**Product**
A bench stand for stereo microscope heads. It carries the head over a glass stage, focuses it, and lights the specimen from above and below with built-in LEDs.

**Who needs it and why**
Laboratories, teaching rooms and inspection benches own heads of several makes. They need one stand that fits them all and stays in focus when the hand lets go.

**Must fit**
- Heads with a 76 mm body and a shoulder to rest on, reaching 120 to 141 mm below that shoulder; usually 2 kg, at most 5 kg
- Our stocked 100 x 4 mm glass stage plates, flush within 0.2 mm
- Microscope slides of 76 x 26 x 1 mm, held with at least 1 N
- A 12 V adapter with a 5.5 x 2.1 mm plug

**Focus**
- Working distances from 30 to 95 mm, on specimens up to 25 mm thick
- At least 60 mm of focusing without resetting anything, end to end in 4 turns or fewer
- Fine focus over that whole travel, readable to 10 µm or better
- Coarse and fine focus for either hand
- No sinking with any permitted head; coarse effort at most 0.45 N m with a 2 kg head
- Survives a hand's 3 N m on the coarse control at either end of travel

**Stage and light**
- Specimens may reach 110 mm behind the optical axis
- At least 5,000 lx from above; each light dims separately, without flicker
- Spilled water or 70% ethanol must not reach the electrics; the plate lifts out without tools

**Limits**
- At most 330 mm deep, 390 mm wide and 385 mm high without the head; at most 5 kg
- Must not tip on a 10° slope with the heaviest head at its highest
- Room use, 5 to 40 °C

**Making it**
- 3,000 a year, by an optical instrument maker that buys castings and mouldings and machines and assembles in house
- Our machines hold 0.02 mm on long guide faces; we have no guideway grinding

The designer's answer:

## What a 5 kg head asks of the stand

The objective must stand from 30 mm above the plate to 95 + 25 = 120 mm. With heads of 120 to 141 mm reach, the shoulder must sit anywhere from 150 to 261 mm above the plate. That is a range of 111 mm, though only 60 mm is needed at a time.

The specimen reach of 110 mm puts the column's front 134 mm behind the optical axis. The guide's balls run 5.5 mm further back, so a 5 kg head loads them with 49 N x 139.5 mm = 6.8 N m. The slide, arm and lamp add about 1 kg. The drive therefore lifts about 3 kg with a usual head and 6 kg with the heaviest.

## Two heights instead of one long slide

One slide could cover all 111 mm. It would need more column and accurate guideway than a shorter one, and at about 24 mm a turn it would take 4.7 turns. A bigger pinion would cure that but raise the holding torque.

I use a 75 mm stroke and let the ring holder move 45 mm up the slide, on a key that keeps it upright. The shoulder covers 147 to 222 mm in the low place and 192 to 267 mm in the high one, so the two overlap. Two M5 screws clamp the holder. Changing height takes a hex key, but it is rare. With both screws slack, a raised holder would drop 45 mm with its head and could crush a hand. So an index plunger sits in the holder's rear wall. In the high place its sprung 4 mm pin snaps into a hole in the slide and carries the holder until its knob is pulled. The pin can't catch a holder that is let go on its way up, and the knob can be pulled under load too, so the instructions have the head taken off before the screws are slackened. The hazard stays open until a catch holds at every height and can't be released under load.

## A guide without grinding

A dovetail is simpler, but it slides. The 6.8 N m would press its faces together and make it stick and jump at steps of a few micrometres. Rolling balls avoid that, but they need hard, smooth tracks.

We can't grind guideways, so I buy the hardness. Ground 2 mm steel wires, four in the column and four in the slide, are bonded into milled grooves, with 5 mm balls between them. The upper and lower ball groups are 93 mm apart, so the head's moment puts 6,835 / 93 = 73 N on eight balls, about 9 N each.

Grooves held to 0.02 mm still leave play. The balls are picked as a set in 0.005 mm steps. The slide is slit 10.2 mm deep into its 11.7 mm thickness, and two countersunk screws spread it to take up the rest. The slide is milled from 6061-T6 with both ways cut from one zero.

## Coarse focus and what holds it

A 15-tooth pinion of module 0.5 moves the rack π x 7.5 = 23.6 mm a turn, so 75 mm takes 3.2 turns. Its pitch radius is 3.75 mm. The load drives it with 3 x 9.81 x 3.75 = 110 N mm for a 2 kg head and about 220 N mm for 5 kg.

A friction brake holds this. A wave spring presses a keyed acetal washer with 43 N on the rim of the gear carrier, at about 20.7 mm radius. The reaction returns through a tube to a second washer at about 7.2 mm. With a friction of 0.25 that gives 43 x 0.25 x 27.9 = 300 N mm. A threaded collar sets it: half a turn adds 24 N and brings the torque to about 0.47 N m.

## Fine focus inside a coarse knob

For 0.5 mm a turn the pinion must run about 47 times slower than the fine knob. One gear pair with a 15-tooth pinion would need a wheel of some 700 teeth, 350 mm across. Two pairs would still reach about 55 mm from the axis. Three stages of 15 to 38 teeth and one of 11 to 32 give 47.3 to 1 and reach only 23 mm, which fits inside a 57 mm knob.

The reducer rides on the carrier. Turn a coarse knob and everything turns together, slipping the brake. Turn a fine knob and the brake holds the carrier while the gears creep, 0.498 mm a turn over the whole stroke. A 100-line dial then reads 5 µm. The head's weight keeps the teeth on one flank. A coil spring and nylon washers drag on the fine shaft, so that this weight can't run the gears backwards: 2 x 11 N x 0.2 x 2.7 mm = 12 N mm, against 220 / 47.3 = 4.7 N mm from a 5 kg head.

The last stage carries the most. At 3 N m a wheel like the first three would see 316 N on 3 mm of face, or 316 / (3 x 0.5 x 0.4) = 530 MPa. Module 0.6 and 6 mm of face bring that to about 220 MPa, in phosphor bronze against tempered steel.

Three shafts lie one in another: the hollow pinion shaft, the tube that joins both coarse knobs, and the 3 mm fine shaft. The right journal is 9.5 mm so that the 9 mm pinion can pass through its bush.

## Base, glass and spills

A steel plate of this outline, only 6 mm thick, would take about 3.6 of the 5 kg allowed and hide no wiring. A hollow A380 pressure die casting with 3 mm walls and 2 mm ribs does both jobs. It asks for draft, and for stock on the machined seats.

The glass plate lies on a loose ABS seat. Pressing its rear edge tips it up. Below, an opal glass diffuser is bedded in silicone and closes the lamp well. Liquid under the plate runs along a gutter to a 3 mm drain through the floor.

Spring clips of 0.6 mm stainless strip are bent 5° further than they sit, so they press with about 1.2 N on the bare plate.

## Light that follows the head

The upper lamp hangs in the holder and rises and falls with it. To point at the stage centre it must lean from about 20° to 37° as the height changes, so it tilts on two friction pivots. A bought 37 mm collimator makes the beam. The lower board sits 18 mm under the diffuser. One driver board feeds both lamps with steady current, each set by its own potentiometer.

## Processes at 3,000 a year

The column and holder have walls too thick for pressure dies, so they are gravity die cast in A356 and machined. Knobs, cap and seat are moulded in ABS. Shafts, bushes and pins are turned, gears hobbed, flat covers laser cut, and clips and cages stamped. Standard screws, balls, switch, socket, potentiometers, the index plunger and the collimator are bought.

## Order of assembly

1. Fit the electrics and the lower stop screw to the base.
2. Press the bushes into the bare column and bond the wires.
3. Pick the balls, feed the slide in from the top, and close it with the stop plate and cap.
4. Bolt the column to the base in a jig, so that the ring will stand centred over the stage.
5. Fit the pinion shaft, brake and gear carrier from the right and clamp the left hub; then add the remaining gears, the fine shaft and the knobs.
6. Add holder, lamp, index plunger, stage and bottom cover, then set the brake to 0.30 N m, the mean of raising and lowering under a head.

## Check against the brief

- **Head fit:** 0.1 mm clear by nominal sizes, in a 76.1 mm bore with a thumbscrew; the bore's tolerance must be set from measured heads.
- **Stage plate:** flush by its nominal sizes; the 0.2 mm is to be tested. Ordinary 4 mm float glass may vary by that much alone, so the seat's height must be matched to the stocked plates.
- **Slide grip:** about 1.2 N estimated; to be tested.
- **Adapter:** met; 12 V, 5.5 x 2.1 mm socket.
- **Working range:** met; shoulder from 147 to 267 mm against 150 to 261 mm.
- **Travel and turns:** met; 75 mm in 3.2 turns.
- **Fine focus:** met; 5 µm a division over the full stroke.
- **Either hand:** met; both knobs on both sides, with the dial on the right only.
- **No sinking:** to be tested. With the spring at 38 N the brake would have 0.27 N m against 0.22 N m for 5 kg, which is thin; heavy heads would need the collar half a turn tighter. That is easily forgotten, and the head could then sink onto a hand, so each collar leaves the works set by measured torque, to 0.30 N m: 0.30 / 0.22 = 1.4 times the load, whatever the friction on that day. Wear, grease and creep of the washer can lower it later, so an endurance run must show what remains.
- **Coarse effort, 2 kg:** 0.30 + 0.11 = 0.41 N m upward by calculation, and about 0.43 N m to start, with the brake set to 0.30 N m; close to the limit, and to be tested.
- **3 N m at a stop:** to be tested. With the fine knob free, the gears should slip backwards from about 1 N m. If it is held too, the rack teeth reach about 270 MPa and the tube 150 MPa; the hub's clamp and the knurled seat need proof.
- **Specimen reach:** met; 134 mm to the column and 124 mm to the coarse knobs. A low specimen wider than 95 mm meets the clip posts first.
- **Upper light:** missed under a wide objective at short working distances. At the highest place about 7,000 lx is estimated, to be tested. At 30 mm working distance under a 141 mm head, the beam's centre line passes only 87 x 30 / 141 = 18.5 mm from the optical axis at the objective's end, so a wide objective shades the specimen. Before release the lamp must hang lower on the holder, so that its beam comes in flatter under the objective; how much lower has to be worked out for the widest objective, and it costs room above the specimen.
- **Dimming:** separate controls, met; freedom from flicker to be tested.
- **Spills:** open. Under each dimmer knob a 3 mm hole for the potentiometer's peg goes right through the deck. It must be made blind and the shaft sealed; then the whole is to be tested.
- **Plate removal:** met; no tools. With the clips swung aside, a push on the rear edge lifts the front about 7 mm.
- **Size and mass:** met; 292 x 344 x 348 mm and about 4.0 kg.
- **Tipping:** about 17° estimated with a raised 5 kg head; to be tested.
- **5 to 40 °C:** to be tested, mainly for the grease's drag when cold.

I accept some weak spots. Raising costs more effort than lowering, and a 5 kg head needs about 0.30 + 0.22 = 0.52 N m, or 0.69 N m with the collar half a turn tighter. Ball sets must be picked by hand. The lower stop's lock nut is reached only with the bottom cover off.

In the model the upper lamp doesn't yet hang lower, as called for above.

design.py (build123d, millimetres) builds the pieces and their assembly, and ends with product, the parts list, where each made piece names the folder of its shop programs. Its other words: bodies: what moves as one, the first standing still; joins: how the copies of a body hold; joints: a tree, each at 0 in the pose drawn; after: joints that move first; flexible: thin and springy; stops: copies that meet at the end of a range; loops: pins that close a linkage; couples: gears, screws, belts and cables; springs: their two ends; order: each copy with the way it comes from, and how far; show: about six seconds of the product at work; along: threaded on before the wire is fixed; prop: only held or worked on; planet: wheels on a carrier; bends: pressed aside as the other moves; limbs: a latch, tab or flap that bends as part of its piece; carries: the load of its use; yearly: how many are made in a year; spec: the ratings, loads, sizes and flows of such a product; turn: leaves its place by turning; harnesses: wires and cables with their ends, holds and runs, cut to length; tolerances: datums, sizes and fits that matter, by piece. Part 1 of 3:

FILE: design.py
from math import acos, asin, cos, degrees, hypot, pi, radians, sin, sqrt, tan

from build123d import *

# The optical axis is z; the column stands at +x, and the dial knob points to -y. Knurls are drawn plain.

UP, DOWN = (Align.CENTER, Align.CENTER, Align.MIN), (Align.CENTER, Align.CENTER, Align.MAX)
CUT, SIDES = Mode.SUBTRACT, (1, -1)
PITCH = {3: 0.5, 4: 0.7, 5: 0.8, 6: 1}
CLEAR = {3: 3.4, 4: 4.5, 5: 5.5}
countersink_d = 6.72  # ISO 10642, M3
cover_tap, short_tap, bolt_tap, top_tap, lamp_tap = 9, 5.5, 12, 8.5, 7  # depths of blind threads
draft, core_draft = 1, 2
stock, gravity_stock = 0.4, 1.1  # on cast faces that are machined: pressure and gravity die castings
play = 0.04  # running fits, off the shaft
ground_tight, tight, bush_tight = 0.02, 0.03, 0.045  # press fits in reamed holes: ground seats, turned seats to 6 mm, and the bushes

# Base: plans are (front apex, then x, y, radius of each corner of one half)
rim_z, deck_z, base_wall, base_rear = 3, 40, 3, 186
foot_plan = (-102, (-62, 176, 25), (104, 138, 8), (126, 93, 30), (base_rear, 93, 26))
deck_plan = (-88, (-19, 152, 35), (90, 129, 8), (120, 77, 40), (183, 77, 22))
skirt_z, skirt_rise = 19, 2  # height at the optical axis, degrees up to the rear
roof_z = deck_z - base_wall
rib_t, rib_z, rib_y, rib_xs = 2, 25, 42, (-58, 62, 128)
plate_d, plate_t, plate_arris, recess_d, plate_tip_x = 100, 4, 0.3, 101, 35
seat_t, seat_rim, light_d = 1.5, 1.5, 60
recess_z = deck_z - plate_t - seat_rim - seat_t
diffuser_d, diffuser_t, well_z, wire_hole = 66, 2, 13, 6
diffuser_z = recess_z - diffuser_t
drain_x, drain_d, gutter_w, gutter_deep = -45, 3, 4, 1  # what runs under the plate leaves through the floor
cover_t, cover_z = 1, rim_z + 1
cover_screws = [(x, s * y) for x, y in ((-52, 130), (170, 33)) for s in SIDES]
feet = [(x, s * y) for x, y in ((-46, 150), (162, 72)) for s in SIDES]
dimmers = [(142, s * 73) for s in SIDES]
dimmer_z, dimmer_d, dimmer_h = 41.5, 25, 14
pot_shaft, pot_bush, pot_peg_r, pot_peg_hole = 6, 7, 7.8, 3
pot_pegs = [(x - s * pot_peg_r, y) for (x, y), s in zip(dimmers, SIDES)]
panel_x, panel_z, switch_y, socket_y = base_rear - 0.8, 14, -51, 51
switch_w, switch_h, socket_thread, socket_hole = 19.8, 13.1, 8, 8.2  # cut-out of a 19 x 13 rocker in a 2 to 3 mm panel, and 5.5 x 2.1 barrel socket
driver_x, driver_z, driver_size, driver_t = 95, 31, (46, 66), 1.6
driver_holes = [(sx * 19, sy * 29) for sx in SIDES for sy in SIDES]
lower_board_d, lower_board_t, lower_holes = 78, 1.6, [(0, s * 35) for s in SIDES]  # screwed under the open lamp well
diffuser_seat, pot_hole = diffuser_d + 1, pot_bush + 0.3

# Toggle of the bought switch, from the rocker's pivot: a sprung plunger sits in the fold of a see-saw blade and throws it over centre
rocker_throw, rocker_half, rocker_under, overtravel, stem_d, stem_l, stem_seat = 20, 7.5, 1, 0.1, 4, 5.7, 2
tab_x, tab_t, tab_w, switch_floor, fulcrum_z = 3.5, 0.8, 4.8, -10, -9.4
blade_t, blade_r, blade_leg, blade_flare, blade_wing = 0.3, 0.45, 2, 12, 2.7
plunger_d, plunger_l, toggle_wire, toggle_free, toggle_rate = 2.4, 4.8, 0.4, 6.4, 4.7
blade_knee = Vector(polar(blade_leg, 90 - blade_flare)) + Vector(polar(2 * blade_r, -blade_flare))
nose_seat = blade_knee.Y + sqrt((blade_r + (blade_t + plunger_d) / 2) ** 2 - blade_knee.X ** 2)
blade_tilt = degrees(asin(-fulcrum_z * sin(radians(rocker_throw / 2)) / nose_seat)) - rocker_throw / 2
plunger_z = plunger_l - plunger_d / 2 - nose_seat * sin(radians(blade_tilt)) / sin(radians(rocker_throw / 2))
contact_z = fulcrum_z + (blade_knee.Y + blade_r - (blade_t + tab_t) / 2 - tab_x * sin(radians(blade_tilt))) / cos(radians(blade_tilt))
toggle_l = stem_seat - plunger_z

# Stage clips
posts = [(55, s * 52) for s in SIDES]
post_pin, post_collar, clip_head_d, clip_head_h, clip_hole, clip_toe_in = 4, 2, 9, 6, 3.2, 11
clip_t, clip_root_w, clip_tip_w, clip_flat, clip_reach, clip_toe, clip_bend_r, clip_toe_up = 0.6, 9, 4.5, 9, 77, 5, 3, 25
clip_free = 5  # degrees that the leaf is bent further than it sits: it presses on the bare plate with about 1.2 N

# Column: its origin is the middle of the foot's front edge
column_x, column_w, column_deep, column_h, column_r, column_chamfer = 134, 66, 46, 287, 20, 1.5
channel_w, channel_deep, channel_r, guide_deep, pocket_draft = 44, 42, 11, 12, 1.3
web_z, web_t, web_r, web_apex, foot_t = 63, 2.5, 24, 27, 5
foot_boss_x, foot_boss_y, foot_boss_h = 27, 11, 14
column_bolts = [(x, s * y) for x, y in ((15, 27), (32, 15)) for s in SIDES]
cap_screws = [(26, s * 24) for s in SIDES]
stop_plate_screws = [(16, s * 25) for s in SIDES]
cable_x, cable_y, cable_d = 35, -4, 3  # the lamp cable's way down the column
cap_h, cap_wall = 21, 2
stop_plate_t, stop_screw_at, stop_screw_l, stop_boss_h = 3, (146, -16), 45, 8.5
stop_z, stop_lowest_z = 72, 55  # the stop screw's head as set and locked, and screwed down for a short head

# Slide and ball ways: the slide's origin is the middle of its lower front edge
slide_x, slide_w, slide_bar_t, slide_t, slide_l, slit_w, slit_deep = column_x - 1, 42, 12, 11.7, 180, 1, 10.2
slide_z = deck_z + column_h - slide_l
stroke, stroke_most = slide_z - stop_z, slide_z - stop_lowest_z  # as set, the objective stops 6 above the plate
# The balls are picked as a set, from 4.98 to 5.03 in steps of 0.005: the largest that runs in freely
# The spreader screws take up the play that is left; they are set last, with the holder on
spreader_zs, rack_screw_y, rack_screw_zs, cable_z, cable_hole, cable_mouth = (60, 136), 12, (14.5, 161), 175.5, 4.5, 6.5
ball_d, wire_d, race_x, race_y = 5, 2, 139.5, (channel_w + slide_w) / 4
wire_off = (ball_d + wire_d) / 2 / sqrt(2)
groove = wire_off + wire_d / 2  # half the width of a way, and its depth from the balls' centres
way_stock, way_tolerance = 0.2, 0.02  # left for the finish pass, and what it holds on floors and flanks
wire_lead, wire_tip_d, wire_inset, wire_screw_z = 1.5, 1.4, 6, 3.3  # tapered ends lead the balls in, and screw heads keep the slide's wires from walking
column_wire_l, slide_wire_l, wire_screw_zs = column_h - 0.5, slide_l - 2 * wire_inset, (wire_screw_z, slide_l - wire_screw_z)
cage_l, cage_w, cage_t, cage_z, cage_pin_d, cage_pin_deep = 124, 8, 0.5, 66, 2.5, 9.2  # stiff grease keeps the balls in the cage while it is fed in
ball_zs = [s * (36 + 7 * k) for s in (-1, 1) for k in range(4)]
cage_pin_z, cage_slot, cage_travel, ball_pocket = cage_z + stroke_most / 4, cage_pin_d + 0.4, stroke_most / 2 + 2, ball_d + 0.2

# Rack and pinion
module, pinion_teeth, rack_shift, backlash = 0.5, 15, 0.5, 0.04
rack_l, rack_w, rack_land, rack_t, rack_flange, rack_teeth = 168, 24, 14, 4, 2.5, 76
shim_t, mesh_gap = 0.3, 0.05  # the shim under the rack is picked from 0.1 to 0.5 to set the mesh
rack_x, rack_pitch_x = slide_x + slide_t + shim_t, rack_t - module
axis_x, axis_z = rack_x + rack_pitch_x + module * (pinion_teeth / 2 + rack_shift) + mesh_gap, 155
mm_per_degree = module * pinion_teeth * pi / 360

# Reducer: three like stages and a stronger last one make 47.3 to 1, so a fine turn is 0.5 mm and a division 5 um
wheel_teeth, shift, wheel_t, pinion_t, gear_gap, spigot_d = 38, 0.2, 3, 3.9, 0.1, 5
last_module, last_pinion_teeth, last_wheel_teeth, last_pinion_shift, last_wheel_shift, last_t = 0.6, 11, 32, 0.4, 0.24, 6
centres, stage, last_stage = module * (pinion_teeth + wheel_teeth) / 2, wheel_teeth / pinion_teeth, last_wheel_teeth / last_pinion_teeth
gear_step, lay_d, pin_angle = pinion_t + wheel_t + gear_gap, 5.5, 120

# Focus shafts, one in another: the pinion shaft, the tube that joins both coarse knobs, and the fine shaft. Each "_y" is a distance from the column's middle plane
left_journal, right_journal, neck_d, pinion_half, neck_y, drive_hex = 7, 9.5, 6.7, 7.5, 16, 8
tube_d, tube_bore, tube_y = 5, 3.2, 54.6
fine_d, fine_end_y, fine_flat, fine_flat_l = 3, 86, 1.1, 7
bush_d, bush_in_y, bush_y, bush_flange_d, bush_flange_y, spot_d = 14, 22.5, 32, 20, 33.4, 22
collar_d, collar_y, collar_t, collar_thread, collar_pitch = 46, 33.3, 6.3, 20, 1
wave_bore, wave_gap, collar_spigot, brake_t, brake_flats, thrust_t = 37, 1.9, 0.7, 1.5, 18, 1  # in this gap the spring gives 43 N, for a brake of 0.30 N m
tommy_d, tommy_deep, tommy_angles = 3, 6, (90, 180, 270)  # the collar is turned with a pin
brake_y, hub_y = collar_y + collar_t + wave_gap, bush_flange_y + thrust_t
carrier_y, carrier_t, carrier_d, cup_d = brake_y + brake_t, 8, 49, 36
output_y = carrier_y + 0.4
cup_y = output_y + last_t + 0.2
web_y = cup_y + carrier_t
gears_y = web_y + gear_gap
first_y, input_y = gears_y + gear_step / 2, gears_y + gear_step
pin_clip_y = first_y + gear_step
knob_y, knob_l, knob_d, knob_end_d, knob_band, knob_wall, knob_flutes = 41, 33.5, 57, 51, 9, 2, 36
knob_face_y, knob_round = knob_y + knob_l - 2, 1.5
knob_screw_r, knob_screw_angles, knob_screw_y = 17, (60, 180, 300), web_y + 2.5
dial_y, dial_d, dial_t, dial_ticks, fine_knob_l, fine_knob_d = knob_face_y + 0.5, 46, 2, 100, 21, 30
washer_t, insert_d, insert_l, insert_screw, set_screw_hole = 0.5, 10, 12, 8, 3.2
spring_d, spring_wire, spring_free, spring_pocket = 5.4, 0.6, 8.7, 4.5  # 11 N on the fine knobs' washers
spring_l, pocket_d = spring_pocket + washer_t, spring_d + 0.3
insert_y, insert_seat = knob_face_y + 2 * washer_t, insert_d - 0.1

# Ring holder: its origin is the middle of the ring's top face
head_d = 76  # the trade size of stereo heads
ring_bore = head_d + 0.1
holder_z, ring_d, ring_h, holder_w, holder_h, holder_wall, arm_blend = 262, 91, 23, 64, 72, 4, 30
arm_knee_x, arm_heel_x, arm_knee_r, ring_chamfer = 60, 124, 40, 0.6
pocket_x, holder_pad = slide_x - 5.2, 9  # the pocket's rear edge, and the flat pads under the screws' washers
# The holder has two heights on the slide: as drawn the objective focuses from 6 to 81 above the plate, and raised from 51 to 126
holder_rise, holder_screw_ys, holder_screw_z = 45, (13, -13), -9
holder_slot_zs = (holder_screw_z, holder_screw_z - holder_rise)
holder_pads = [(pocket_x + (z - gravity_stock - holder_pad / 2) * tan(radians(pocket_draft)), y, z) for z in holder_slot_zs for y in holder_screw_ys]
holder_seats = [(y, holder_z + holder_screw_z - slide_z) for y in holder_screw_ys]
key_w, key_l, key_y, key_z, key_seat, key_groove = 4, 20, -6, -13, 2.5, 1.8  # DIN 6885: it keeps the holder upright and ends its travel
key_seat_z = holder_z + key_z - slide_z
holder_slit, spreader_hole, spreader_hole_z = 3, 5, slide_z + spreader_zs[0] - holder_z  # the rear wall parts with the slide's slit, and lets a key reach the lower spreader
thumb_z, thumb_thread, thumb_gap = -12, 5, 0.8

# Index plunger: its pin snaps into the slide when the holder is raised, and carries it while the screws are slack
catch_y, catch_z, catch_thread, catch_pitch, catch_l, catch_d, catch_pin, catch_stroke = 6, -65, 8, 1, 6, 10, 4, 4
catch_seat = (pocket_x + (catch_z - gravity_stock - catch_d / 2) * tan(radians(pocket_draft)), catch_y, catch_z)
catch_hole, catch_hole_z = catch_pin + 0.5, holder_z + holder_rise + catch_z - slide_z

# Upper lamp: its origin is on the pivot, and it shines along its z
pivot_x, pivot_z, pivot_d, lamp_aim = 87, -30, 5, 42
lamp_w, lamp_r, lamp_front, lamp_rear, lamp_wall, lamp_pad_y, lamp_back_t = 46, 4, 19, -6, 2.5, 26.6, 3
window_d, lens_d, lens_deep, lamp_stops = 33, 37, 21, (-29.7, 28.7)
led_board_d, led_board_t, led_holes = 36, 1, [(0, s * 14) for s in SIDES]
lamp_plug_x, lamp_plug_window = -12, (7, 8)  # for a JST PH socket under the board
lamp_screws = [(sx * 18, sy * 18) for sx in SIDES for sy in SIDES]
pivot_spot_d, pivot_wave_y, pivot_wave_gap = 12, 31, 0.7  # spot faces for the wave washers
pivot_head_y = pivot_wave_y + pivot_wave_gap


# ---------------------------------------------------------------- features
def rod(d, z0, z1, mode=Mode.ADD):
    with Locations((0, 0, z0)):
        Cylinder(d / 2, z1 - z0, align=UP, mode=mode)


def drafted(d, z0, z1, angle=core_draft, mode=Mode.ADD):
    """A boss or cored hole that is d across at z0 and widens toward z1."""
    wide = d / 2 + abs(z1 - z0) * tan(radians(angle))
    with Locations((0, 0, min(z0, z1))):
        Cone(*((d / 2, wide) if z1 > z0 else (wide, d / 2)), abs(z1 - z0), align=UP, mode=mode)


def tapped(size, depth):
    """A blind tapped hole, downward: the drill goes three pitches past the thread."""
    rod(size, -depth, 0, CUT)
    rod(size - PITCH[size], -depth - 3 * PITCH[size], 0, CUT)


def cut_groove(d, z, width):
    add(turned((d, z), (d + 20, z), (d + 20, z + width), (d, z + width)), mode=CUT)


def turned(*points):
    """A solid of revolution about z from its (diameter, z) corners."""
    with BuildPart() as part:
        with BuildSketch(Plane.XZ):
            Polygon(*[(d / 2, z) for d, z in points], align=None)
        revolve(axis=Axis.Z)
    return part.part


def facing(origin, z_dir, x_dir=None):
    return Plane(origin, x_dir or ((0, 1, 0) if z_dir[0] else (1, 0, 0)), z_dir).location


def polar(r, angle):
    return r * cos(radians(angle)), r * sin(radians(angle))


def fluted(d, count, flute_d, depth):
    with BuildSketch() as sketch:
        Circle(d / 2)
        with PolarLocations((d + flute_d) / 2 - depth, count, 180 / count):
            Circle(flute_d / 2, mode=CUT)
    return sketch.sketch


def gear(teeth, x, module=module):
    """Involute spur outline with profile shift x; a tooth lies on +x."""
    pitch_r, angle = module * teeth / 2, radians(20)
    base_r, root_r, tip_r = pitch_r * cos(angle), pitch_r - module * (1.25 - x), pitch_r + module * (1 + x)
    half = (module * (pi / 2 + 2 * x * tan(angle)) - backlash) / (2 * pitch_r) + tan(angle) - angle
    low = max(base_r, root_r)
    flank = [(r, degrees(half - tan(acos(base_r / r)) + acos(base_r / r))) for r in (low, (low + tip_r) / 2, tip_r)]
    foot = [(root_r - 0.2, flank[0][1]), flank[0]]
    with BuildSketch() as tooth:
        with BuildLine():
            for s in (-1, 1):
                Line(*[polar(r, s * t) for r, t in foot])
                ThreePointArc(*[polar(r, s * t) for r, t in flank])
            for r, t in (foot[0], flank[2]):
                Line(polar(r, -t), polar(r, t))
        make_face()
    with BuildSketch() as sketch:
        Circle(root_r)
        with PolarLocations(0, teeth):
            add(tooth.sketch)
    return sketch.sketch


# ---------------------------------------------------------------- base
def base_outline(plan, inset=0):
    apex, *corners = plan
    half = [c[:2] for c in corners]
    other = [(x, -y) for x, y in reversed(half)]
    with BuildSketch() as sketch:
        with BuildLine():
            Polyline(*half, *other)
            ThreePointArc(other[-1], (apex, 0), half[0])
        make_face()
        for x, y, r in corners:
            fillet([v for v in sketch.vertices() if hypot(v.X - x, abs(v.Y) - y) < 0.1], r)
        if inset:
            offset(amount=-inset)
    return sketch.sketch.face()


def base_body(inset=0):
    """The skirt and the sloping hand rest above it; with an inset, the room inside."""
    rim = Pos(0, 0, rim_z) * base_outline(foot_plan, inset * 0.9)
    skirt = Pos(0, 0, skirt_z - inset / 2) * Rot(0, -skirt_rise, 0) * base_outline(foot_plan, 0.6 + inset * 1.05)
    deck = Pos(0, 0, deck_z - inset) * base_outline(deck_plan, inset * 0.7)
    with BuildPart() as part:
        loft([rim, skirt, deck], ruled=True)
        if not inset:
            fillet([e for e in part.edges() if rim_z + 1 < e.bounding_box().min.Z < deck_z - 1], 7)
            fillet(part.faces().sort_by(Axis.Z)[-1].edges(), 4)
    return part.part


def base_room():
    """What the core of the die forms: the room under the deck, less ribs, bosses and the lamp well."""
    with BuildPart() as part:
        add(base_body(base_wall))
        with Locations(*dimmers):
            drafted(21, roof_z, rib_z, 12)
        with BuildSketch(Plane.XY.offset(rib_z)):
            with Locations((0, rib_y), (0, -rib_y)):
                Rectangle(400, rib_t)
            with Locations(*[(x, 0) for x in rib_xs]):
                Rectangle(rib_t, 400)
        extrude(amount=deck_z - rib_z, taper=-core_draft, mode=CUT)
        drafted(recess_d + 5, recess_z - 3.5, deck_z, mode=CUT)
        drafted(light_d + 7, well_z, deck_z, mode=CUT)
        with Locations(*lower_holes):
            drafted(7.5, well_z, deck_z, mode=CUT)
        with Locations((drain_x, 0)):
            drafted(7, cover_z, deck_z, 1.2, CUT)
        with Locations(*cover_screws):
            drafted(7.5, cover_z, deck_z, 1.2, CUT)
        with Locations(*feet):
            drafted(5, cover_z, deck_z, 1.2, CUT)
        with Locations(*[(driver_x + x, y) for x, y in driver_holes]):
            drafted(6.5, driver_z, deck_z, mode=CUT)
        with Locations(*posts):
            drafted(8, rib_z, deck_z, mode=CUT)
        with Locations(*[(column_x + x, y) for x, y in column_bolts]):
            drafted(11, roof_z - 3, deck_z, mode=CUT)
        with Locations(stop_screw_at):
            drafted(10, deck_z - stop_boss_h, deck_z, mode=CUT)
        with Locations((panel_x - base_wall, socket_y, panel_z - 8)):  # flat seat of the socket's nut
            Box(base_wall, 17, deck_z, align=(Align.MIN, Align.CENTER, Align.MIN), mode=CUT)
    return part.part


def base_outside():
    with BuildPart() as part:
        add(base_body())
        with Locations(*dimmers):
            drafted(dimmer_d + 2, dimmer_z, rib_z + 1, 16)
        drafted(recess_d - 2 * stock - 0.5, recess_z + stock, deck_z, mode=CUT)
        drafted(light_d + 1, well_z, deck_z, mode=CUT)
    return part.part


def panel_openings(length):
    """The flat seats of switch and socket in the rear wall, and the switch's window."""
    with BuildPart() as part:
        with BuildSketch(Plane.YZ.offset(panel_x)):
            with Locations((switch_y, panel_z)):
                RectangleRounded(switch_w + 6, switch_h + 5, 2)
            with Locations((socket_y, panel_z)):
                Circle(6)
        extrude(amount=length)
        with BuildSketch(Plane.YZ.offset(panel_x)):
            with Locations((switch_y, panel_z)):
                RectangleRounded(switch_w, switch_h, 0.5)
        extrude(amount=-5)
    return part.part


def make_base():
    with BuildPart() as part:
        add(base_outside())
        add(base_room(), mode=CUT)
        rod(recess_d, recess_z, deck_z, CUT)
        rod(diffuser_seat, diffuser_z, deck_z, CUT)
        with BuildSketch(Plane.XY.offset(recess_z)):
            SlotCenterPoint(((drain_x - light_d / 2) / 2, 0), (drain_x, 0), gutter_w)
        extrude(amount=-gutter_deep, mode=CUT)
        for places, d in (([(drain_x, 0)], drain_d), (posts, post_pin), (dimmers, pot_hole), (pot_pegs, pot_peg_hole), ([stop_screw_at], 5),
                          ([(column_x + x, y) for x, y in column_bolts], CLEAR[5]), ([(column_x + cable_x, cable_y)], wire_hole)):
            with Locations(*places):
                rod(d, rim_z, dimmer_z, CUT)
        with Locations(*[facing((x, y, cover_z), (0, 0, -1)) for x, y in cover_screws]):
            tapped(4, cover_tap)
        with Locations(*[facing((driver_x + x, y, driver_z), (0, 0, -1)) for x, y in driver_holes], *[facing((x, y, well_z), (0, 0, -1)) for x, y in lower_holes]):
            tapped(3, short_tap)
        add(panel_openings(base_wall), mode=CUT)
        with Locations(facing((panel_x, socket_y, panel_z), (1, 0, 0))):
            rod(socket_hole, -5, 0, CUT)
    return part.part


def make_bottom_cover():
    with BuildPart() as part:
        with BuildSketch():
            add(base_outline(foot_plan, base_wall + 0.5))
            with Locations(*cover_screws):
                Circle(CLEAR[4] / 2, mode=CUT)
            with Locations((drain_x, 0)):
                Circle(drain_d / 2 + 1, mode=CUT)
        extrude(amount=cover_t)
    return part.part


def make_stage_plate():
    with BuildPart() as part:
        rod(plate_d, 0, plate_t)
        chamfer(part.edges().filter_by(GeomType.CIRCLE), plate_arris)
    return part.part


def make_plate_seat():
    with BuildPart() as part:
        add(turned((light_d, 0), (plate_d + 0.5, 0), (plate_d + 0.3, seat_t + seat_rim), (plate_d - 3, seat_t + seat_rim), (plate_d - 3.2, seat_t), (light_d + 0.1, seat_t)))
        with Locations((plate_tip_x, 0, seat_t)):  # the rim stops short of the rear, so that a push there tips the plate up
            Box(plate_d, plate_d, seat_rim, align=(Align.MIN, Align.CENTER, Align.MIN), mode=CUT)
    return part.part


def make_diffuser():  # opal glass, flush with the recess's floor
    with BuildPart() as part:
        rod(diffuser_d, 0, diffuser_t)
    return part.part


clip_knee = (clip_reach, -post_collar - 0.2)


def clip_outline():
    """The leaf from above, and its flat: an eye, and a taper to a round tip."""
    tip = clip_reach + clip_toe - clip_tip_w / 2
    with BuildSketch() as sketch:
        Circle(clip_root_w / 2)
        with Locations((tip, 0)):
            Circle(clip_tip_w / 2)
        Polygon((0, -clip_root_w / 2), (tip, -clip_tip_w / 2), (tip, clip_tip_w / 2), (0, clip_root_w / 2), align=None)
        Circle(clip_hole / 2, mode=CUT)
    return sketch.sketch


def make_stage_clip():
    toe = Vector(clip_knee) + Vector(polar(clip_toe / cos(radians(clip_toe_up)), clip_toe_up))
    with BuildPart() as part:
        with BuildSketch(Plane.XZ):
            with BuildLine():
                FilletPolyline((-clip_root_w, 0), (clip_flat, 0), clip_knee, toe, radius=clip_bend_r + clip_t)
                offset(amount=clip_t, side=Side.LEFT)
            make_face()
        extrude(amount=clip_root_w, both=True)
        extrude(clip_outline(), amount=2 * post_collar, both=True, mode=Mode.INTERSECT)
    return part.part


post_ring = (3.2, rib_z - deck_z - 1, 0.7)  # groove for an E-clip DIN 6799 - 3.2 under the base's boss
post_low, post_top, post_d, post_groove, nut_thread, nut_drill = post_ring[1] - 2, post_collar + 4.3, 8, (2.3, post_collar, 1.3), 4.5, 5.3
post_stud = [(2.2, post_top), (3, post_top - 0.4), (3, post_collar), (post_d, post_collar)]
post_pin_profile = [(post_pin - 1, post_low), (post_pin - play, post_low + 0.5), (post_pin - play, 0), (post_d, 0)]


def make_clip_post():  # pin and stud
    with BuildPart() as part:
        add(turned((0, post_low), *post_pin_profile, *reversed(post_stud), (0, post_top)))
        cut_groove(*post_groove)
        cut_groove(*post_ring)
    return part.part


def make_clip_nut():
    with BuildPart() as part:
        rod(clip_head_d, 0, clip_head_h)
        chamfer(part.edges().filter_by(GeomType.CIRCLE), 0.4)
        rod(3, 0, nut_thread, CUT)
        rod(3 - PITCH[3], 0, nut_drill, CUT)
    return part.part


def dimmer_knob_room():
    with BuildPart() as part:
        drafted(dimmer_d - 4.6, dimmer_h - 2.6, 0, draft)
        drafted(pot_shaft + 3, 6, dimmer_h - 2, draft, CUT)
        loft([Pos(0, 0, 6) * pot_knurl(-0.05), Pos(0, 0, dimmer_h - 2.6) * pot_knurl(-0.15)])
    return part.part


def make_dimmer_knob():
    with BuildPart() as part:
        loft([fluted(dimmer_d, 20, 2, 0.4), Pos(0, 0, dimmer_h - 1) * fluted(dimmer_d - 0.5, 20, 2, 0.4)])
        add(turned((0, dimmer_h - 1), (dimmer_d - 1.6, dimmer_h - 1), (dimmer_d - 3, dimmer_h), (dimmer_d - 5, dimmer_h), (dimmer_d - 7, dimmer_h - 0.8), (0, dimmer_h - 0.8)))
        add(dimmer_knob_room(), mode=CUT)
        with Locations((-dimmer_d / 2 + 5.5, 0, dimmer_h - 1.2)):  # pointer
            Box(3, 1, 1, align=UP, mode=CUT)
    return part.part


def pot_knurl(over):
    """The 6 mm shaft of a potentiometer, with its 18 teeth."""
    return fluted(pot_shaft + over, 18, 0.7, 0.25)


def make_driver_board():
    with BuildPart() as part:
        with BuildSketch():
            RectangleRounded(*driver_size, 2)
            with Locations(*driver_holes):
                Circle(1.6, mode=CUT)
        extrude(amount=driver_t)
    return part.part


def round_board(d, t, holes):
    with BuildPart() as part:
        rod(d, 0, t)
        with Locations(*holes):
            rod(3.2, 0, t, CUT)
    return part.part


def make_lower_led_board():
    return round_board(lower_board_d, lower_board_t, lower_holes)


def make_led_board():
    return round_board(led_board_d, led_board_t, led_holes)


# ---------------------------------------------------------------- column
def column_outline(inset=0):
    front, rear = column_w / 2, column_w / 2 - column_deep * tan(radians(draft))
    half = [(0, front - column_chamfer), (column_chamfer, front), (column_deep, rear)]
    with BuildSketch() as sketch:
        Polygon(*[(x, -y) for x, y in half], *reversed(half), align=None)
        fillet(sketch.vertices().group_by(Axis.X)[-1], column_r)
        if inset:
            offset(amount=-inset, kind=Kind.INTERSECTION)
    return sketch.sketch.face()


def wedge(x0, z0, z1, angle, y0=-column_w, y1=column_w):
    """A wall across the column that lies from z0 to z1 at x0 and thickens toward the back."""
    grow = (column_deep - x0) * tan(radians(angle))
    with BuildPart() as part:
        with BuildSketch(Plane.XZ.offset(-y1)):
            Polygon((x0, z0), (column_deep, z0 - grow), (column_deep, z1 + grow), (x0, z1), align=None)
        extrude(amount=y1 - y0)
    return part.part


def column_room():
    """What the core of the die forms: the channel, less the cross web, the foot and its bosses."""
    front = channel_w / 2 - gravity_stock
    rear = front - channel_deep * tan(radians(pocket_draft))
    with BuildPart() as webs:
        add(wedge(0, web_z - web_t / 2, web_z + web_t / 2, 1.2))
        add(wedge(0, -5, foot_t - 0.6, 1.2))
        with Locations((web_apex - web_r, 0)):
            rod(2 * web_r, -10, column_h, CUT)
        with BuildSketch(Plane.XY.offset(web_z)):  # notch for the lamp cable
            Polygon((0, cable_y - 4), (cable_x + 3, cable_y - 2.5), (cable_x + 3, cable_y + 2.5), (0, cable_y + 4), align=None)
        extrude(amount=5, both=True, mode=CUT)
        for s in SIDES:
            with BuildSketch(Plane.YZ.offset(foot_boss_x)):
                with Locations((s * (foot_boss_y + 8), 0)):
                    Rectangle(16, 2 * foot_boss_h)
            extrude(amount=column_deep - foot_boss_x, taper=-core_draft)
    with BuildPart() as part:
        with BuildSketch(Plane.XY.offset(-3)) as channel:
            Polygon((0, -front), (channel_deep, -rear), (channel_deep, rear), (0, front), align=None)
            fillet(channel.vertices().group_by(Axis.X)[-1], channel_r)
        extrude(amount=column_h + 6)
        add(webs.part, mode=CUT)
    return part.part


def make_column():
    with BuildPart() as part:
        extrude(column_outline(), amount=column_h, dir=(0, 0, 1))
        add(column_room(), mode=CUT)
        Box(guide_deep, channel_w, column_h, align=(Align.MIN, Align.CENTER, Align.MIN), mode=CUT)
        with Locations((race_x - column_x, 0)):
            Box(2 * groove, 2 * (race_y + groove), column_h, align=UP, mode=CUT)
        with Locations(*[facing((axis_x - column_x, 0, axis_z - deck_z), (0, s, 0)) for s in SIDES]):
            rod(bush_d, 0, column_w, CUT)
            rod(spot_d, bush_y, column_w, CUT)
        with Locations(*[facing((x, y, 0), (0, 0, -1)) for x, y in column_bolts[:2]]):
            tapped(5, bolt_tap)
        with Locations(*column_bolts[2:]):
            rod(5, 0, foot_boss_h + 2, CUT)
        with Locations((cable_x, cable_y)):
            rod(wire_hole, 0, foot_t + 2, CUT)
        for size, places in ((3, cap_screws), (4, stop_plate_screws)):
            with Locations(*[(x, y, column_h) for x, y in places]):
                tapped(size, top_tap)
    return part.part


def make_stop_plate():
    with BuildPart() as part:
        extrude(column_outline(cap_wall + 0.3), amount=stop_plate_t, dir=(0, 0, 1))
        for size, places in ((3, cap_screws), (4, stop_plate_screws)):
            with Locations(*places):
                rod(CLEAR[size], 0, stop_plate_t, CUT)
    return part.part


def cap_body(inset=0):
    rim = column_outline(inset)
    brow = Pos(0, 0, cap_h - 4 - inset / 2) * Rot(0, 6, 0) * column_outline(inset + 0.4)
    crown = Pos(2 + inset / 4, 0, cap_h - inset) * rim.transform_geometry(Matrix([[0.72, 0, 0, 0], [0, 0.87, 0, 0], [0, 0, 1, 0], [0, 0, 0, 1]]))
    with BuildPart() as part:
        loft([rim, brow, crown], ruled=True)
    return part.part


def cap_room():
    with BuildPart() as part:
        add(cap_body(cap_wall))
        with BuildSketch(Plane.XY.offset(stop_plate_t)):
            with Locations(*[(x, y * 1.1) for x, y in cap_screws]):
                SlotCenterToCenter(cap_screws[0][1] * 0.2, 8.8, 90)
        extrude(amount=cap_h, taper=-0.5, mode=CUT)
    return part.part


def make_cap():
    with BuildPart() as part:
        add(cap_body())
        add(cap_room(), mode=CUT)
        with Locations(*cap_screws):
            drafted(6, stop_plate_t + cap_wall, cap_h, 0.5, CUT)
            rod(CLEAR[3], stop_plate_t, cap_h, CUT)
    return part.part


def make_slide():
    with BuildPart() as part:
        Box(slide_t, slide_w, slide_l, align=(Align.MIN, Align.CENTER, Align.MIN))
        with Locations(*[(race_x - slide_x, s * race_y) for s in SIDES]):
            Box(2 * groove, 2 * groove, slide_l, align=UP, mode=CUT)
        with Locations(*[facing((0, 0, z), (-1, 0, 0)) for z in spreader_zs]):
            CounterSinkHole(1.5, countersink_d / 2, slide_t, 90)
        Box(slit_deep, slit_w, slide_l, align=(Align.MIN, Align.CENTER, Align.MIN), mode=CUT)
        for d, places in ((5, holder_seats), (3, [(rack_screw_y, z) for z in rack_screw_zs])):
            with Locations(*[facing((0, y, z), (1, 0, 0)) for y, z in places]):
                rod(d, 0, slide_t, CUT)
        with Locations(facing((0, 0, cable_z), (-1, 0, 0)), facing((slide_t, 0, cable_z), (1, 0, 0))):
            CounterSinkHole(cable_hole / 2, cable_mouth / 2, slide_t, 90)
        with BuildSketch(Plane.YZ):  # keyway P9
            with Locations((key_y, key_seat_z)):
                SlotOverall(key_l, key_w - ground_tight, 90)
        extrude(amount=key_seat, mode=CUT)
        with Locations(facing((0, catch_y, catch_hole_z), (-1, 0, 0))):  # for the index plunger's pin
            rod(catch_hole, -catch_stroke - 1, 0, CUT)
        with Locations(*[facing((race_x - slide_x, s * (race_y - groove), z), (0, s, 0)) for s in SIDES for z in wire_screw_zs]):
            tapped(3, short_tap)
        with Locations(*[facing((race_x - slide_x, s * race_y, cage_pin_z), (0, s, 0)) for s in SIDES]):
            rod(cage_pin_d - ground_tight, -cage_pin_deep - 1, 0, CUT)
    return part.part


def make_race_wire(length):
    return turned((0, 0), (wire_tip_d, 0), (wire_d, wire_lead), (wire_d, length - wire_lead), (wire_tip_d, length), (0, length))


def make_ball_cage():
    with BuildPart() as part:
        with BuildSketch():
            RectangleRounded(cage_l, cage_w, 1)
            SlotCenterToCenter(cage_travel, cage_slot, mode=CUT)
            with Locations(*[(z, 0) for z in ball_zs]):
                Circle(ball_pocket / 2, mode=CUT)
        extrude(amount=cage_t)
    return part.part


rack_gaps = [axis_z - slide_z + (k - 5) * pi * module for k in range(rack_teeth)]  # they run off the lower end, so that the slide winds out at the top


def make_rack():
    floor = (pi * module / 2 + backlash) / 2 - 1.25 * module * tan(radians(20))
    mouth = floor + 2.25 * module * tan(radians(20))
    with BuildPart() as part:
        with Locations((0, -rack_land / 2)):
            Box(rack_flange, rack_w, rack_l, align=Align.MIN)
            Box(rack_t, rack_land, rack_l, align=Align.MIN)
        with BuildSketch(Plane.XZ):
            gap = [(rack_t, -mouth), (rack_t - 2.25 * module, -floor), (rack_t - 2.25 * module, floor), (rack_t, mouth)]
            Polygon((rack_t + 1, rack_gaps[-1]), (rack_t + 1, rack_gaps[0]), *[(x, at + z) for at in rack_gaps for x, z in gap], align=None)
        extrude(amount=rack_land / 2, both=True, mode=CUT)
        with Locations(*[facing((rack_flange, rack_screw_y, z), (1, 0, 0)) for z in rack_screw_zs]):
            CounterSinkHole(CLEAR[3] / 2, countersink_d / 2, rack_flange, 90)
    return part.part


def make_rack_shim():
    with BuildPart() as part:
        with BuildSketch():
            with Locations((0, -rack_land / 2)):
                Rectangle(rack_l, rack_w, align=Align.MIN)
            with Locations(*[(z, rack_screw_y) for z in rack_screw_zs]):
                Circle(CLEAR[3] / 2, mode=CUT)
        extrude(amount=shim_t)
    return part.part


# ---------------------------------------------------------------- focus drive, along z from the column's middle plane
shaft_left_y, shaft_right_y = hub_y - 0.2, output_y + last_t


def make_pinion_shaft():  # its teeth pass through the brake bush
    with BuildPart() as part:
        rod(left_journal - play, -shaft_left_y, -neck_y)
        rod(neck_d, -neck_y, neck_y)
        rod(right_journal - play, neck_y, output_y)
        with BuildSketch(Plane.XY.offset(output_y)):
            RegularPolygon((drive_hex - play) / 2, 6, major_radius=False)
        extrude(amount=last_t)
        extrude(gear(pinion_teeth, rack_shift), amount=pinion_half, both=True)
        rod(tube_d, -shaft_left_y, shaft_right_y, CUT)
    return part.part


tube_seat = [(tube_d - 0.6, tube_y), (tube_d + tight, tube_y - 0.6), (tube_d + tight, cup_y)]


def make_coarse_tube():  # its seat in the carrier is knurled
    return turned((tube_bore, tube_y), *tube_seat, (tube_d - play, cup_y), (tube_d - play, 0.5 - tube_y), (tube_d - 0.6, -tube_y), (tube_bore, -tube_y))


fine_steps = [(fine_d - play, -fine_end_y, input_y), (fine_d + ground_tight, input_y, input_y + pinion_t), (fine_d - play, input_y + pinion_t, fine_end_y)]


def make_fine_shaft():
    with BuildPart() as part:
        for step in fine_steps:
            rod(*step)
        with Locations(*[(fine_flat, 0, s * fine_end_y) for s in SIDES]):  # flats for the knobs' set screws
            Box(1, fine_d, 2 * fine_flat_l, align=(Align.MIN, Align.CENTER, Align.CENTER), mode=CUT)
    return part.part


def make_input_pinion():
    with BuildPart() as part:
        extrude(gear(pinion_teeth, shift), amount=pinion_t)
        rod(fine_d, 0, pinion_t, CUT)
    return part.part


def make_reducer_pinion():  # its spigot is knurled
    with BuildPart() as part:
        add(make_input_pinion())
        rod(spigot_d + tight, pinion_t, pinion_t + wheel_t)
        rod(fine_d, 0, gear_step, CUT)
    return part.part


def make_reducer_wheel():
    with BuildPart() as part:
        extrude(gear(wheel_teeth, -shift), amount=wheel_t)
        rod(spigot_d, 0, wheel_t, CUT)
    return part.part


lay_y = cup_y - gear_gap
lay_stem = [(spigot_d - 0.3, gears_y + wheel_t), (spigot_d + tight, gears_y + wheel_t - 0.3), (spigot_d + tight, gears_y), (lay_d - play, gears_y), (lay_d - play, lay_y)]


def make_output_pinion():  # it runs in the carrier's plate, and its spigot is knurled
    with BuildPart() as part:
        extrude(Pos(0, 0, lay_y - last_t) * gear(last_pinion_teeth, last_pinion_shift, last_module), amount=last_t)
        add(turned((0, lay_stem[0][1]), *lay_stem, (0, lay_y)))
    return part.part


def make_output_wheel():
    with BuildPart() as part:
        with BuildSketch():
            add(gear(last_wheel_teeth, last_wheel_shift, last_module))
            RegularPolygon(drive_hex / 2, 6, major_radius=False, mode=CUT)
        extrude(amount=last_t)
    return part.part


bush_seat = [(bush_d - 0.6, bush_in_y), (bush_d + bush_tight, bush_in_y + 0.8), (bush_d + bush_tight, bush_y)]
bush_flats_y, bush_end_y = brake_y - 0.2, carrier_y - gear_gap
brake_bush_nose = [(collar_thread - 1.2, bush_end_y), (collar_thread, bush_end_y - 0.6)]


def make_shaft_bush():
    return turned((left_journal, bush_in_y), *bush_seat, (bush_flange_d, bush_y), (bush_flange_d, bush_flange_y), (left_journal, bush_flange_y))


def make_brake_bush():
    with BuildPart() as part:
        add(turned((right_journal, bush_in_y), *bush_seat, (collar_thread, bush_y), *reversed(brake_bush_nose), (right_journal, bush_end_y)))
        with Locations(*[(s * (brake_flats / 2 + 1), 0, bush_flats_y) for s in SIDES]):  # flats that keep the brake washer still
            Box(2, collar_thread, 2, align=UP, mode=CUT)
    return part.part


def make_tension_collar():
    with BuildPart() as part:
        rod(collar_d, 0, collar_t)
        chamfer(part.edges().filter_by(GeomType.CIRCLE), 0.5)
        rod(wave_bore - 0.4, 0, collar_t + collar_spigot)
        rod(collar_thread, 0, collar_t + collar_spigot, CUT)
        with Locations(facing((0, 0, collar_t / 2), (1, 0, 0))):
            rod(3, 0, collar_d, CUT)
        with Locations(*[facing((*polar(collar_d / 2, a), collar_t / 2), (*polar(1, a), 0), (0, 0, 1)) for a in tommy_angles]):
            rod(tommy_d, -tommy_deep, 0, CUT)
    return part.part


def make_ring(bore, outside, t):
    with BuildPart() as part:
        rod(outside, 0, t)
        rod(bore, 0, t, CUT)
    return part.part


def make_brake_washer():
    with BuildPart() as part:
        rod(collar_d + 1, 0, brake_t)
        with BuildSketch():
            Circle(collar_thread / 2 + 0.25)
            Rectangle(brake_flats + 0.3, collar_d, mode=Mode.INTERSECT)
        extrude(amount=brake_t, mode=CUT)
    return part.part


def make_thrust_washer():
    return make_ring(left_journal + 0.3, bush_flange_d - 0.5, thrust_t)


knob_screws, pin_at = [polar(knob_screw_r, a) for a in knob_screw_angles], polar(centres, pin_angle)


def make_gear_carrier():  # a cup over the last stage, whose rim is the brake's face
    with BuildPart() as part:
        add(turned((cup_d, carrier_y), (carrier_d, carrier_y), (carrier_d, web_y), (fine_d, web_y), (fine_d, tube_y), (tube_d, tube_y), (tube_d, cup_y), (cup_d, cup_y)))
        for at, d in (((centres, 0), lay_d), (pin_at, fine_d)):
            with Locations(at):
                rod(d, cup_y, web_y, CUT)
        with Locations(*[(x, y, web_y) for x, y in knob_screws]):
            tapped(3, short_tap)
    return part.part


pin_groove = (2.3, pin_clip_y, 0.7)  # for an E-clip DIN 6799 - 2.3
pin_seat = [(fine_d - 0.4, web_y - 6.5), (fine_d + tight, web_y - 6), (fine_d + tight, web_y), (spigot_d, web_y)]
pin_journal = [(fine_d - 0.6, pin_clip_y + 1.9), (fine_d - play, pin_clip_y + 1.6), (fine_d - play, first_y - gear_gap), (spigot_d, first_y - gear_gap)]


def make_gear_pin():
    with BuildPart() as part:
        add(turned((0, pin_seat[0][1]), *pin_seat, *reversed(pin_journal), (0, pin_journal[0][1])))
        cut_groove(*pin_groove)
    return part.part


hub_bore = tube_d - 0.03  # a close slip fit, so that the clamp grips the tube before it pinches the fine shaft
hub_profile = [(collar_d - 1, hub_y), (collar_d, hub_y + 0.5), (collar_d, web_y)]
hub_bearing, hub_slit_end, hub_screw_at, hub_head_d, hub_tap = fine_d + 0.03, -18.5, (8, 6.5, 46), 9, 22  # the bearing closes a little with the clamp


def make_knob_hub():  # a slit clamp on the coarse tube
    with BuildPart() as part:
        add(turned((hub_bore, hub_y), *hub_profile, (hub_bearing, web_y), (hub_bearing, tube_y), (hub_bore, tube_y)))
        with Locations((0, hub_slit_end, hub_y)):
            Box(slit_w, collar_d, web_y - hub_y, align=(Align.CENTER, Align.MIN, Align.MIN), mode=CUT)
        with Locations(facing(hub_screw_at, (1, 0, 0))):
            rod(hub_head_d, 0, collar_d, CUT)
            rod(CLEAR[5], -hub_screw_at[0], 0, CUT)
            tapped(5, hub_tap)
        with Locations(*[(x, y, web_y) for x, y in knob_screws]):
            tapped(3, short_tap)
    return part.part


def knob_room():
    """What the core forms in a coarse knob."""
    floor = knob_face_y - knob_wall
    with BuildPart() as part:
        add(turned((0, knob_y), (knob_d - 2 * knob_wall, knob_y), (knob_d - 2 * knob_wall - 0.6, knob_y + knob_band - 2), (knob_end_d - 2 * knob_wall, floor), (0, floor)))
        with Locations(*knob_screws):
            drafted(8.6, web_y, floor, 0.5, CUT)
    return part.part


def make_coarse_knob():
    band_y, end_y = knob_y + knob_band, knob_y + knob_l
    with BuildPart() as part:
        drafted(knob_d - 0.3, band_y, knob_y, draft)
        fillet(part.edges().sort_by(Axis.Z)[0], knob_round)
        loft([Pos(0, 0, band_y) * fluted(knob_d - 0.6, knob_flutes, 3, 0.5), Pos(0, 0, end_y) * fluted(knob_end_d, knob_flutes, 3, 0.5)])
        drafted(dial_d + 0.8, knob_face_y, end_y, mode=CUT)
        add(knob_room(), mode=CUT)
        rod(fine_d + 0.8, knob_y, end_y, CUT)
        with Locations(*knob_screws):
            drafted(6, knob_screw_y, end_y, 0.5, CUT)
            rod(CLEAR[3], web_y, end_y, CUT)
        with Locations((dial_d / 2 + 1.2, 0, end_y)):  # the index that the dial is read against
            Box(3, 0.6, 0.6, mode=CUT)
    return part.part


def fine_knob_room():
    floor = dial_y + fine_knob_l - knob_wall
    with BuildPart() as part:
        drafted(fine_knob_d - 2 * knob_wall, floor, dial_y, core_draft)
        drafted(insert_d + 3.4, insert_y, floor, 0.5, CUT)
        drafted(insert_d - 1.5, floor, dial_y, draft)
    return part.part


def fine_knob_blank(ticks):
    top = dial_y + fine_knob_l
    with BuildPart() as part:
        drafted(dial_d - 0.2, dial_y + dial_t, dial_y)
        loft([Pos(0, 0, dial_y + dial_t) * fluted(fine_knob_d + 1.5, 30, 1.6, 0.35), Pos(0, 0, top - 1) * fluted(fine_knob_d + 0.3, 30, 1.6, 0.35)])
        drafted(fine_knob_d - 2.5, top, top - 1, 45)
        add(fine_knob_room(), mode=CUT)
        if ticks:
            with BuildSketch(Plane.XY.offset(dial_y + dial_t)):
                for count, length in ((ticks, 2), (ticks // 10, 4)):
                    with PolarLocations(dial_d / 2 - 0.5 - length / 2, count):
                        Rectangle(length, 0.4)
            extrude(amount=-0.2, mode=CUT)
    return part.part


def make_fine_knob(ticks=0):
    with BuildPart() as part:
        add(fine_knob_blank(ticks))
        rod(insert_seat, dial_y, insert_y + insert_l, CUT)
        with Locations(facing((0, 0, insert_y + insert_screw), (1, 0, 0))):  # for the set screw's key
            rod(set_screw_hole, 0, dial_d, CUT)
    return part.part


def make_dial_knob():
    return make_fine_knob(dial_ticks)


def make_knob_insert():
    with BuildPart() as part:
        add(turned((fine_d, 0), (insert_d, 0), (insert_d, insert_l - 0.8), (insert_d - 0.6, insert_l), (fine_d, insert_l)))
        rod(pocket_d, 0, spring_pocket, CUT)
        with Locations(facing((0, 0, insert_screw), (1, 0, 0))):
            rod(3, -insert_d, insert_d, CUT)
    return part.part


def make_fine_spring():
    return make_ring(spring_d - 2 * spring_wire, spring_d, spring_l)


# ---------------------------------------------------------------- holder and upper lamp
def holder_outside():
    """The casting's outside with its stock; the die parts at the top face."""
    rear = slide_x + gravity_stock + holder_h * tan(radians(draft))
    with BuildPart() as part:
        with BuildSketch(Plane.XY.offset(gravity_stock)) as plan:
            Circle(ring_d / 2)
            Rectangle(rear, holder_w, align=(Align.MIN, Align.CENTER))
            fillet([v for v in plan.vertices() if 0 < v.X < ring_d / 2], arm_blend)
        extrude(amount=-holder_h - gravity_stock, taper=draft)
        with BuildSketch(Plane.XZ) as below:
            Polygon((-ring_d, -ring_h), (-ring_d, -holder_h), (arm_heel_x, -holder_h), (arm_knee_x, -ring_h), align=None)
            fillet(below.vertices().group_by(Axis.Y)[-1].sort_by(Axis.X)[-1], arm_knee_r)
        extrude(amount=ring_d, both=True, mode=CUT)
    return part.part


def holder_cores():
    """The cored bore and the lamp's pocket."""
    with BuildPart() as part:
        with BuildSketch(Plane.XY.offset(gravity_stock)) as plan:
            Rectangle(pocket_x, holder_w - 2 * holder_wall, align=(Align.MIN, Align.CENTER))
            Circle(ring_bore / 2 + 6, mode=CUT)
            with Locations(*[(pivot_x + x, s * holder_w / 2) for x in lamp_stops for s in SIDES]):  # ribs that end the lamp's tilt
                Rectangle(3, 26, mode=CUT)
            fillet([v for v in plan.vertices() if v.X < ring_d / 2 or v.X > pocket_x - 1], 3)
        extrude(amount=-holder_h - 2, taper=pocket_draft)
        with Locations(*holder_pads, catch_seat):
            Box(2, holder_pad, holder_pad, align=(Align.MIN, Align.CENTER, Align.CENTER), mode=CUT)
        drafted(ring_bore - 2 * gravity_stock - 1.4, -ring_h - 1, gravity_stock, 1.7)
    return part.part


def make_holder():
    with BuildPart() as part:
        add(holder_outside())
        add(holder_cores(), mode=CUT)
        split(bisect_by=Plane.XY, keep=Keep.BOTTOM)
        split(bisect_by=Plane.YZ.offset(slide_x), keep=Keep.BOTTOM)
        rod(ring_bore, -ring_h, 0, CUT)
        drafted(ring_bore, -ring_chamfer, 0, 45, CUT)
        with BuildSketch(Plane.YZ.offset(slide_x)):
            with Locations(*[(y, holder_screw_z - holder_rise / 2) for y in holder_screw_ys]):
                SlotCenterToCenter(holder_rise, CLEAR[5], 90)
            Rectangle(holder_slit, -spreader_hole_z, align=(Align.CENTER, Align.MAX))
            with Locations((0, spreader_hole_z)):
                Circle(spreader_hole / 2)
        extrude(amount=-holder_pad, mode=CUT)
        with BuildSketch(Plane.YZ.offset(slide_x)):
            with Locations((key_y, key_z - holder_rise / 2)):
                SlotOverall(key_l + holder_rise, key_w + play, 90)
        extrude(amount=-key_groove, mode=CUT)
        with Locations(*[facing((pivot_x, 0, pivot_z), (0, s, 0)) for s in SIDES]):
            rod(pivot_d, 0, holder_w, CUT)
            rod(pivot_spot_d, pivot_wave_y, holder_w, CUT)
        with Locations(facing((0, 0, thumb_z), (-1, 0, 0))):
            rod(thumb_thread, 0, ring_d, CUT)
        with Locations(facing((slide_x, catch_y, catch_z), (-1, 0, 0))):
            rod(catch_thread, 0, holder_pad, CUT)
    return part.part


thumb_l = (ring_d - head_d) / 2 + thumb_gap
thumb_relief = (thumb_thread - 1.2, thumb_l - 1.5, 1.5)
thumb_shank = [(thumb_thread - 1.2, 0), (thumb_thread, 0.6), (thumb_thread, thumb_l), (13, thumb_l)]
thumb_head = [(9, thumb_l + 6.5), (10, thumb_l + 6), (10, thumb_l + 1.2), (13, thumb_l + 1.2)]


def make_thumbscrew():
    with BuildPart() as part:
        add(turned((0, 0), *thumb_shank, *reversed(thumb_head), (0, thumb_head[0][1])))
        cut_groove(*thumb_relief)
    return part.part


def lamp_outside():
    with BuildPart() as part:
        with BuildSketch(Plane.XY.offset(lamp_rear)):
            RectangleRounded(lamp_w, lamp_w, lamp_r)
        extrude(amount=lamp_front - lamp_rear, taper=draft)
        with BuildSketch(Plane.XY.offset(lamp_rear)):  # pads for the pivots
            Rectangle(9, 2 * lamp_pad_y)
        extrude(amount=4.5 - lamp_rear, taper=draft)
    return part.part

def lamp_room():
    with BuildPart() as part:
        with BuildSketch(Plane.XY.offset(lamp_rear)):
            RectangleRounded(lamp_w - 2 * lamp_wall, lamp_w - 2 * lamp_wall, 2)
        extrude(amount=lamp_front - lamp_wall - lamp_rear, taper=core_draft)
        fillet(part.faces().sort_by(Axis.Z)[-1].edges(), 0.8)
        with Locations(*lamp_screws):
            drafted(7.5, lamp_rear, lamp_front, mode=CUT)
        drafted(window_d, lamp_front, lamp_front - lamp_wall, 5)
    return part.part


def make_lamp_housing():
    with BuildPart() as part:
        add(lamp_outside())
        add(lamp_room(), mode=CUT)
        with Locations(*[facing((x, y, lamp_rear), (0, 0, -1)) for x, y in lamp_screws]):
            tapped(3, lamp_tap)
        with Locations(facing((0, 0, 0), (0, 1, 0))):
            rod(4, -lamp_w, lamp_w, CUT)
    return part.part


def make_lamp_back():
    with BuildPart() as part:
        with BuildSketch():
            RectangleRounded(lamp_w, lamp_w, lamp_r)
            with Locations((lamp_plug_x, 0)):
                RectangleRounded(*lamp_plug_window, 1, mode=CUT)
            with Locations(*lamp_screws):
                Circle(CLEAR[3] / 2, mode=CUT)
            with Locations(*led_holes):
                Circle(1.5, mode=CUT)
        extrude(amount=lamp_back_t)
    return part.part


pivot_shank = pivot_head_y - lamp_pad_y + 0.1
pivot_relief = (3, -pivot_shank - 1.3, 1.3)
pivot_stem = [(3.1, -pivot_shank - 6), (4, -pivot_shank - 5.5), (4, -pivot_shank), (pivot_d - 0.08, -pivot_shank), (pivot_d - 0.08, 0), (10, 0)]
pivot_head, pivot_slot = [(8.5, 2.5), (10, 1.5)], (1.5, 1.2)


def make_pivot_screw():
    with BuildPart() as part:
        add(turned((0, pivot_stem[0][1]), *pivot_stem, *reversed(pivot_head), (0, pivot_head[0][1])))
        cut_groove(*pivot_relief)
        with Locations((0, 0, pivot_head[0][1])):
            Box(12, *pivot_slot, align=DOWN, mode=CUT)
    return part.part


# ---------------------------------------------------------------- bought parts
HEADS = {"ISO4762": {3: (5.5, 3), 4: (7, 4), 5: (8.5, 5), 6: (10, 6)}, "ISO7045": {3: (5.6, 2.4)}, "ISO7380": {4: (7.6, 2.2)}}
KEYS = {3: 2.5, 4: 3, 5: 4, 6: 5}


def make_screw(standard, d, length):
    with BuildPart() as part:
        rod(d, -length, 0)
        top, key = 0, KEYS[d]
        if standard == "ISO4026":
            key = d / 2
        elif standard == "ISO10642":
            drafted(d, -0.62 * d, 0, 45)
        else:
            head, top = HEADS[standard][d]
            rod(head, 0, top)
            fillet(part.edges().group_by(Axis.Z)[-1], top * (0.1 if standard == "ISO4762" else 0.6))
        with BuildSketch(Plane.XY.offset(top)):
            if standard == "ISO7045":
                for turn in (0, 90):
                    Rectangle(d, 0.7, rotation=turn)
            else:
                RegularPolygon(key / 2, 6, major_radius=False)
        extrude(amount=-0.4 * d, mode=CUT)
    return part.part


def make_e_clip(groove_d, outside, t):
    with BuildPart() as part:
        add(make_ring(groove_d, outside, t))
        Box(outside, 0.85 * groove_d, t, align=(Align.MAX, Align.CENTER, Align.MIN), mode=CUT)
    return part.part


def make_key():
    with BuildPart() as part:
        with BuildSketch():
            SlotOverall(key_l, key_w, 90)
        extrude(amount=key_w)
    return part.part


def make_holder_catch(body=7, knob=7):
    """An index plunger, drawn in one with its sprung pin, which the slide presses back."""
    nose, knob_z = catch_seat[0] - slide_x, body + catch_stroke
    return turned((0, nose), (catch_pin, nose), (catch_pin, -catch_l), (catch_thread, -catch_l), (catch_thread, 0), (catch_d, 0), (catch_d, body),
                  (catch_pin, body), (catch_pin, knob_z), (catch_d, knob_z), (catch_d, knob_z + knob), (0, knob_z + knob))


def make_brake_spring(t=0.45, waves=3, squeeze=0.9):
    """Drawn at its free height, so that it stands into the faces on both sides of the gap."""
    middle = (wave_gap - t) / 2
    rims = [Spline(*[(*polar(d / 2, a), middle + (middle + squeeze / 2) * cos(radians(waves * a))) for a in range(0, 360, 15)], periodic=True) for d in (wave_bore, collar_d)]
    with BuildPart() as part:
        add(Solid.extrude(Face.make_surface_from_curves(*[rim.edge() for rim in rims]), Vector(0, 0, t)))
    return part.part
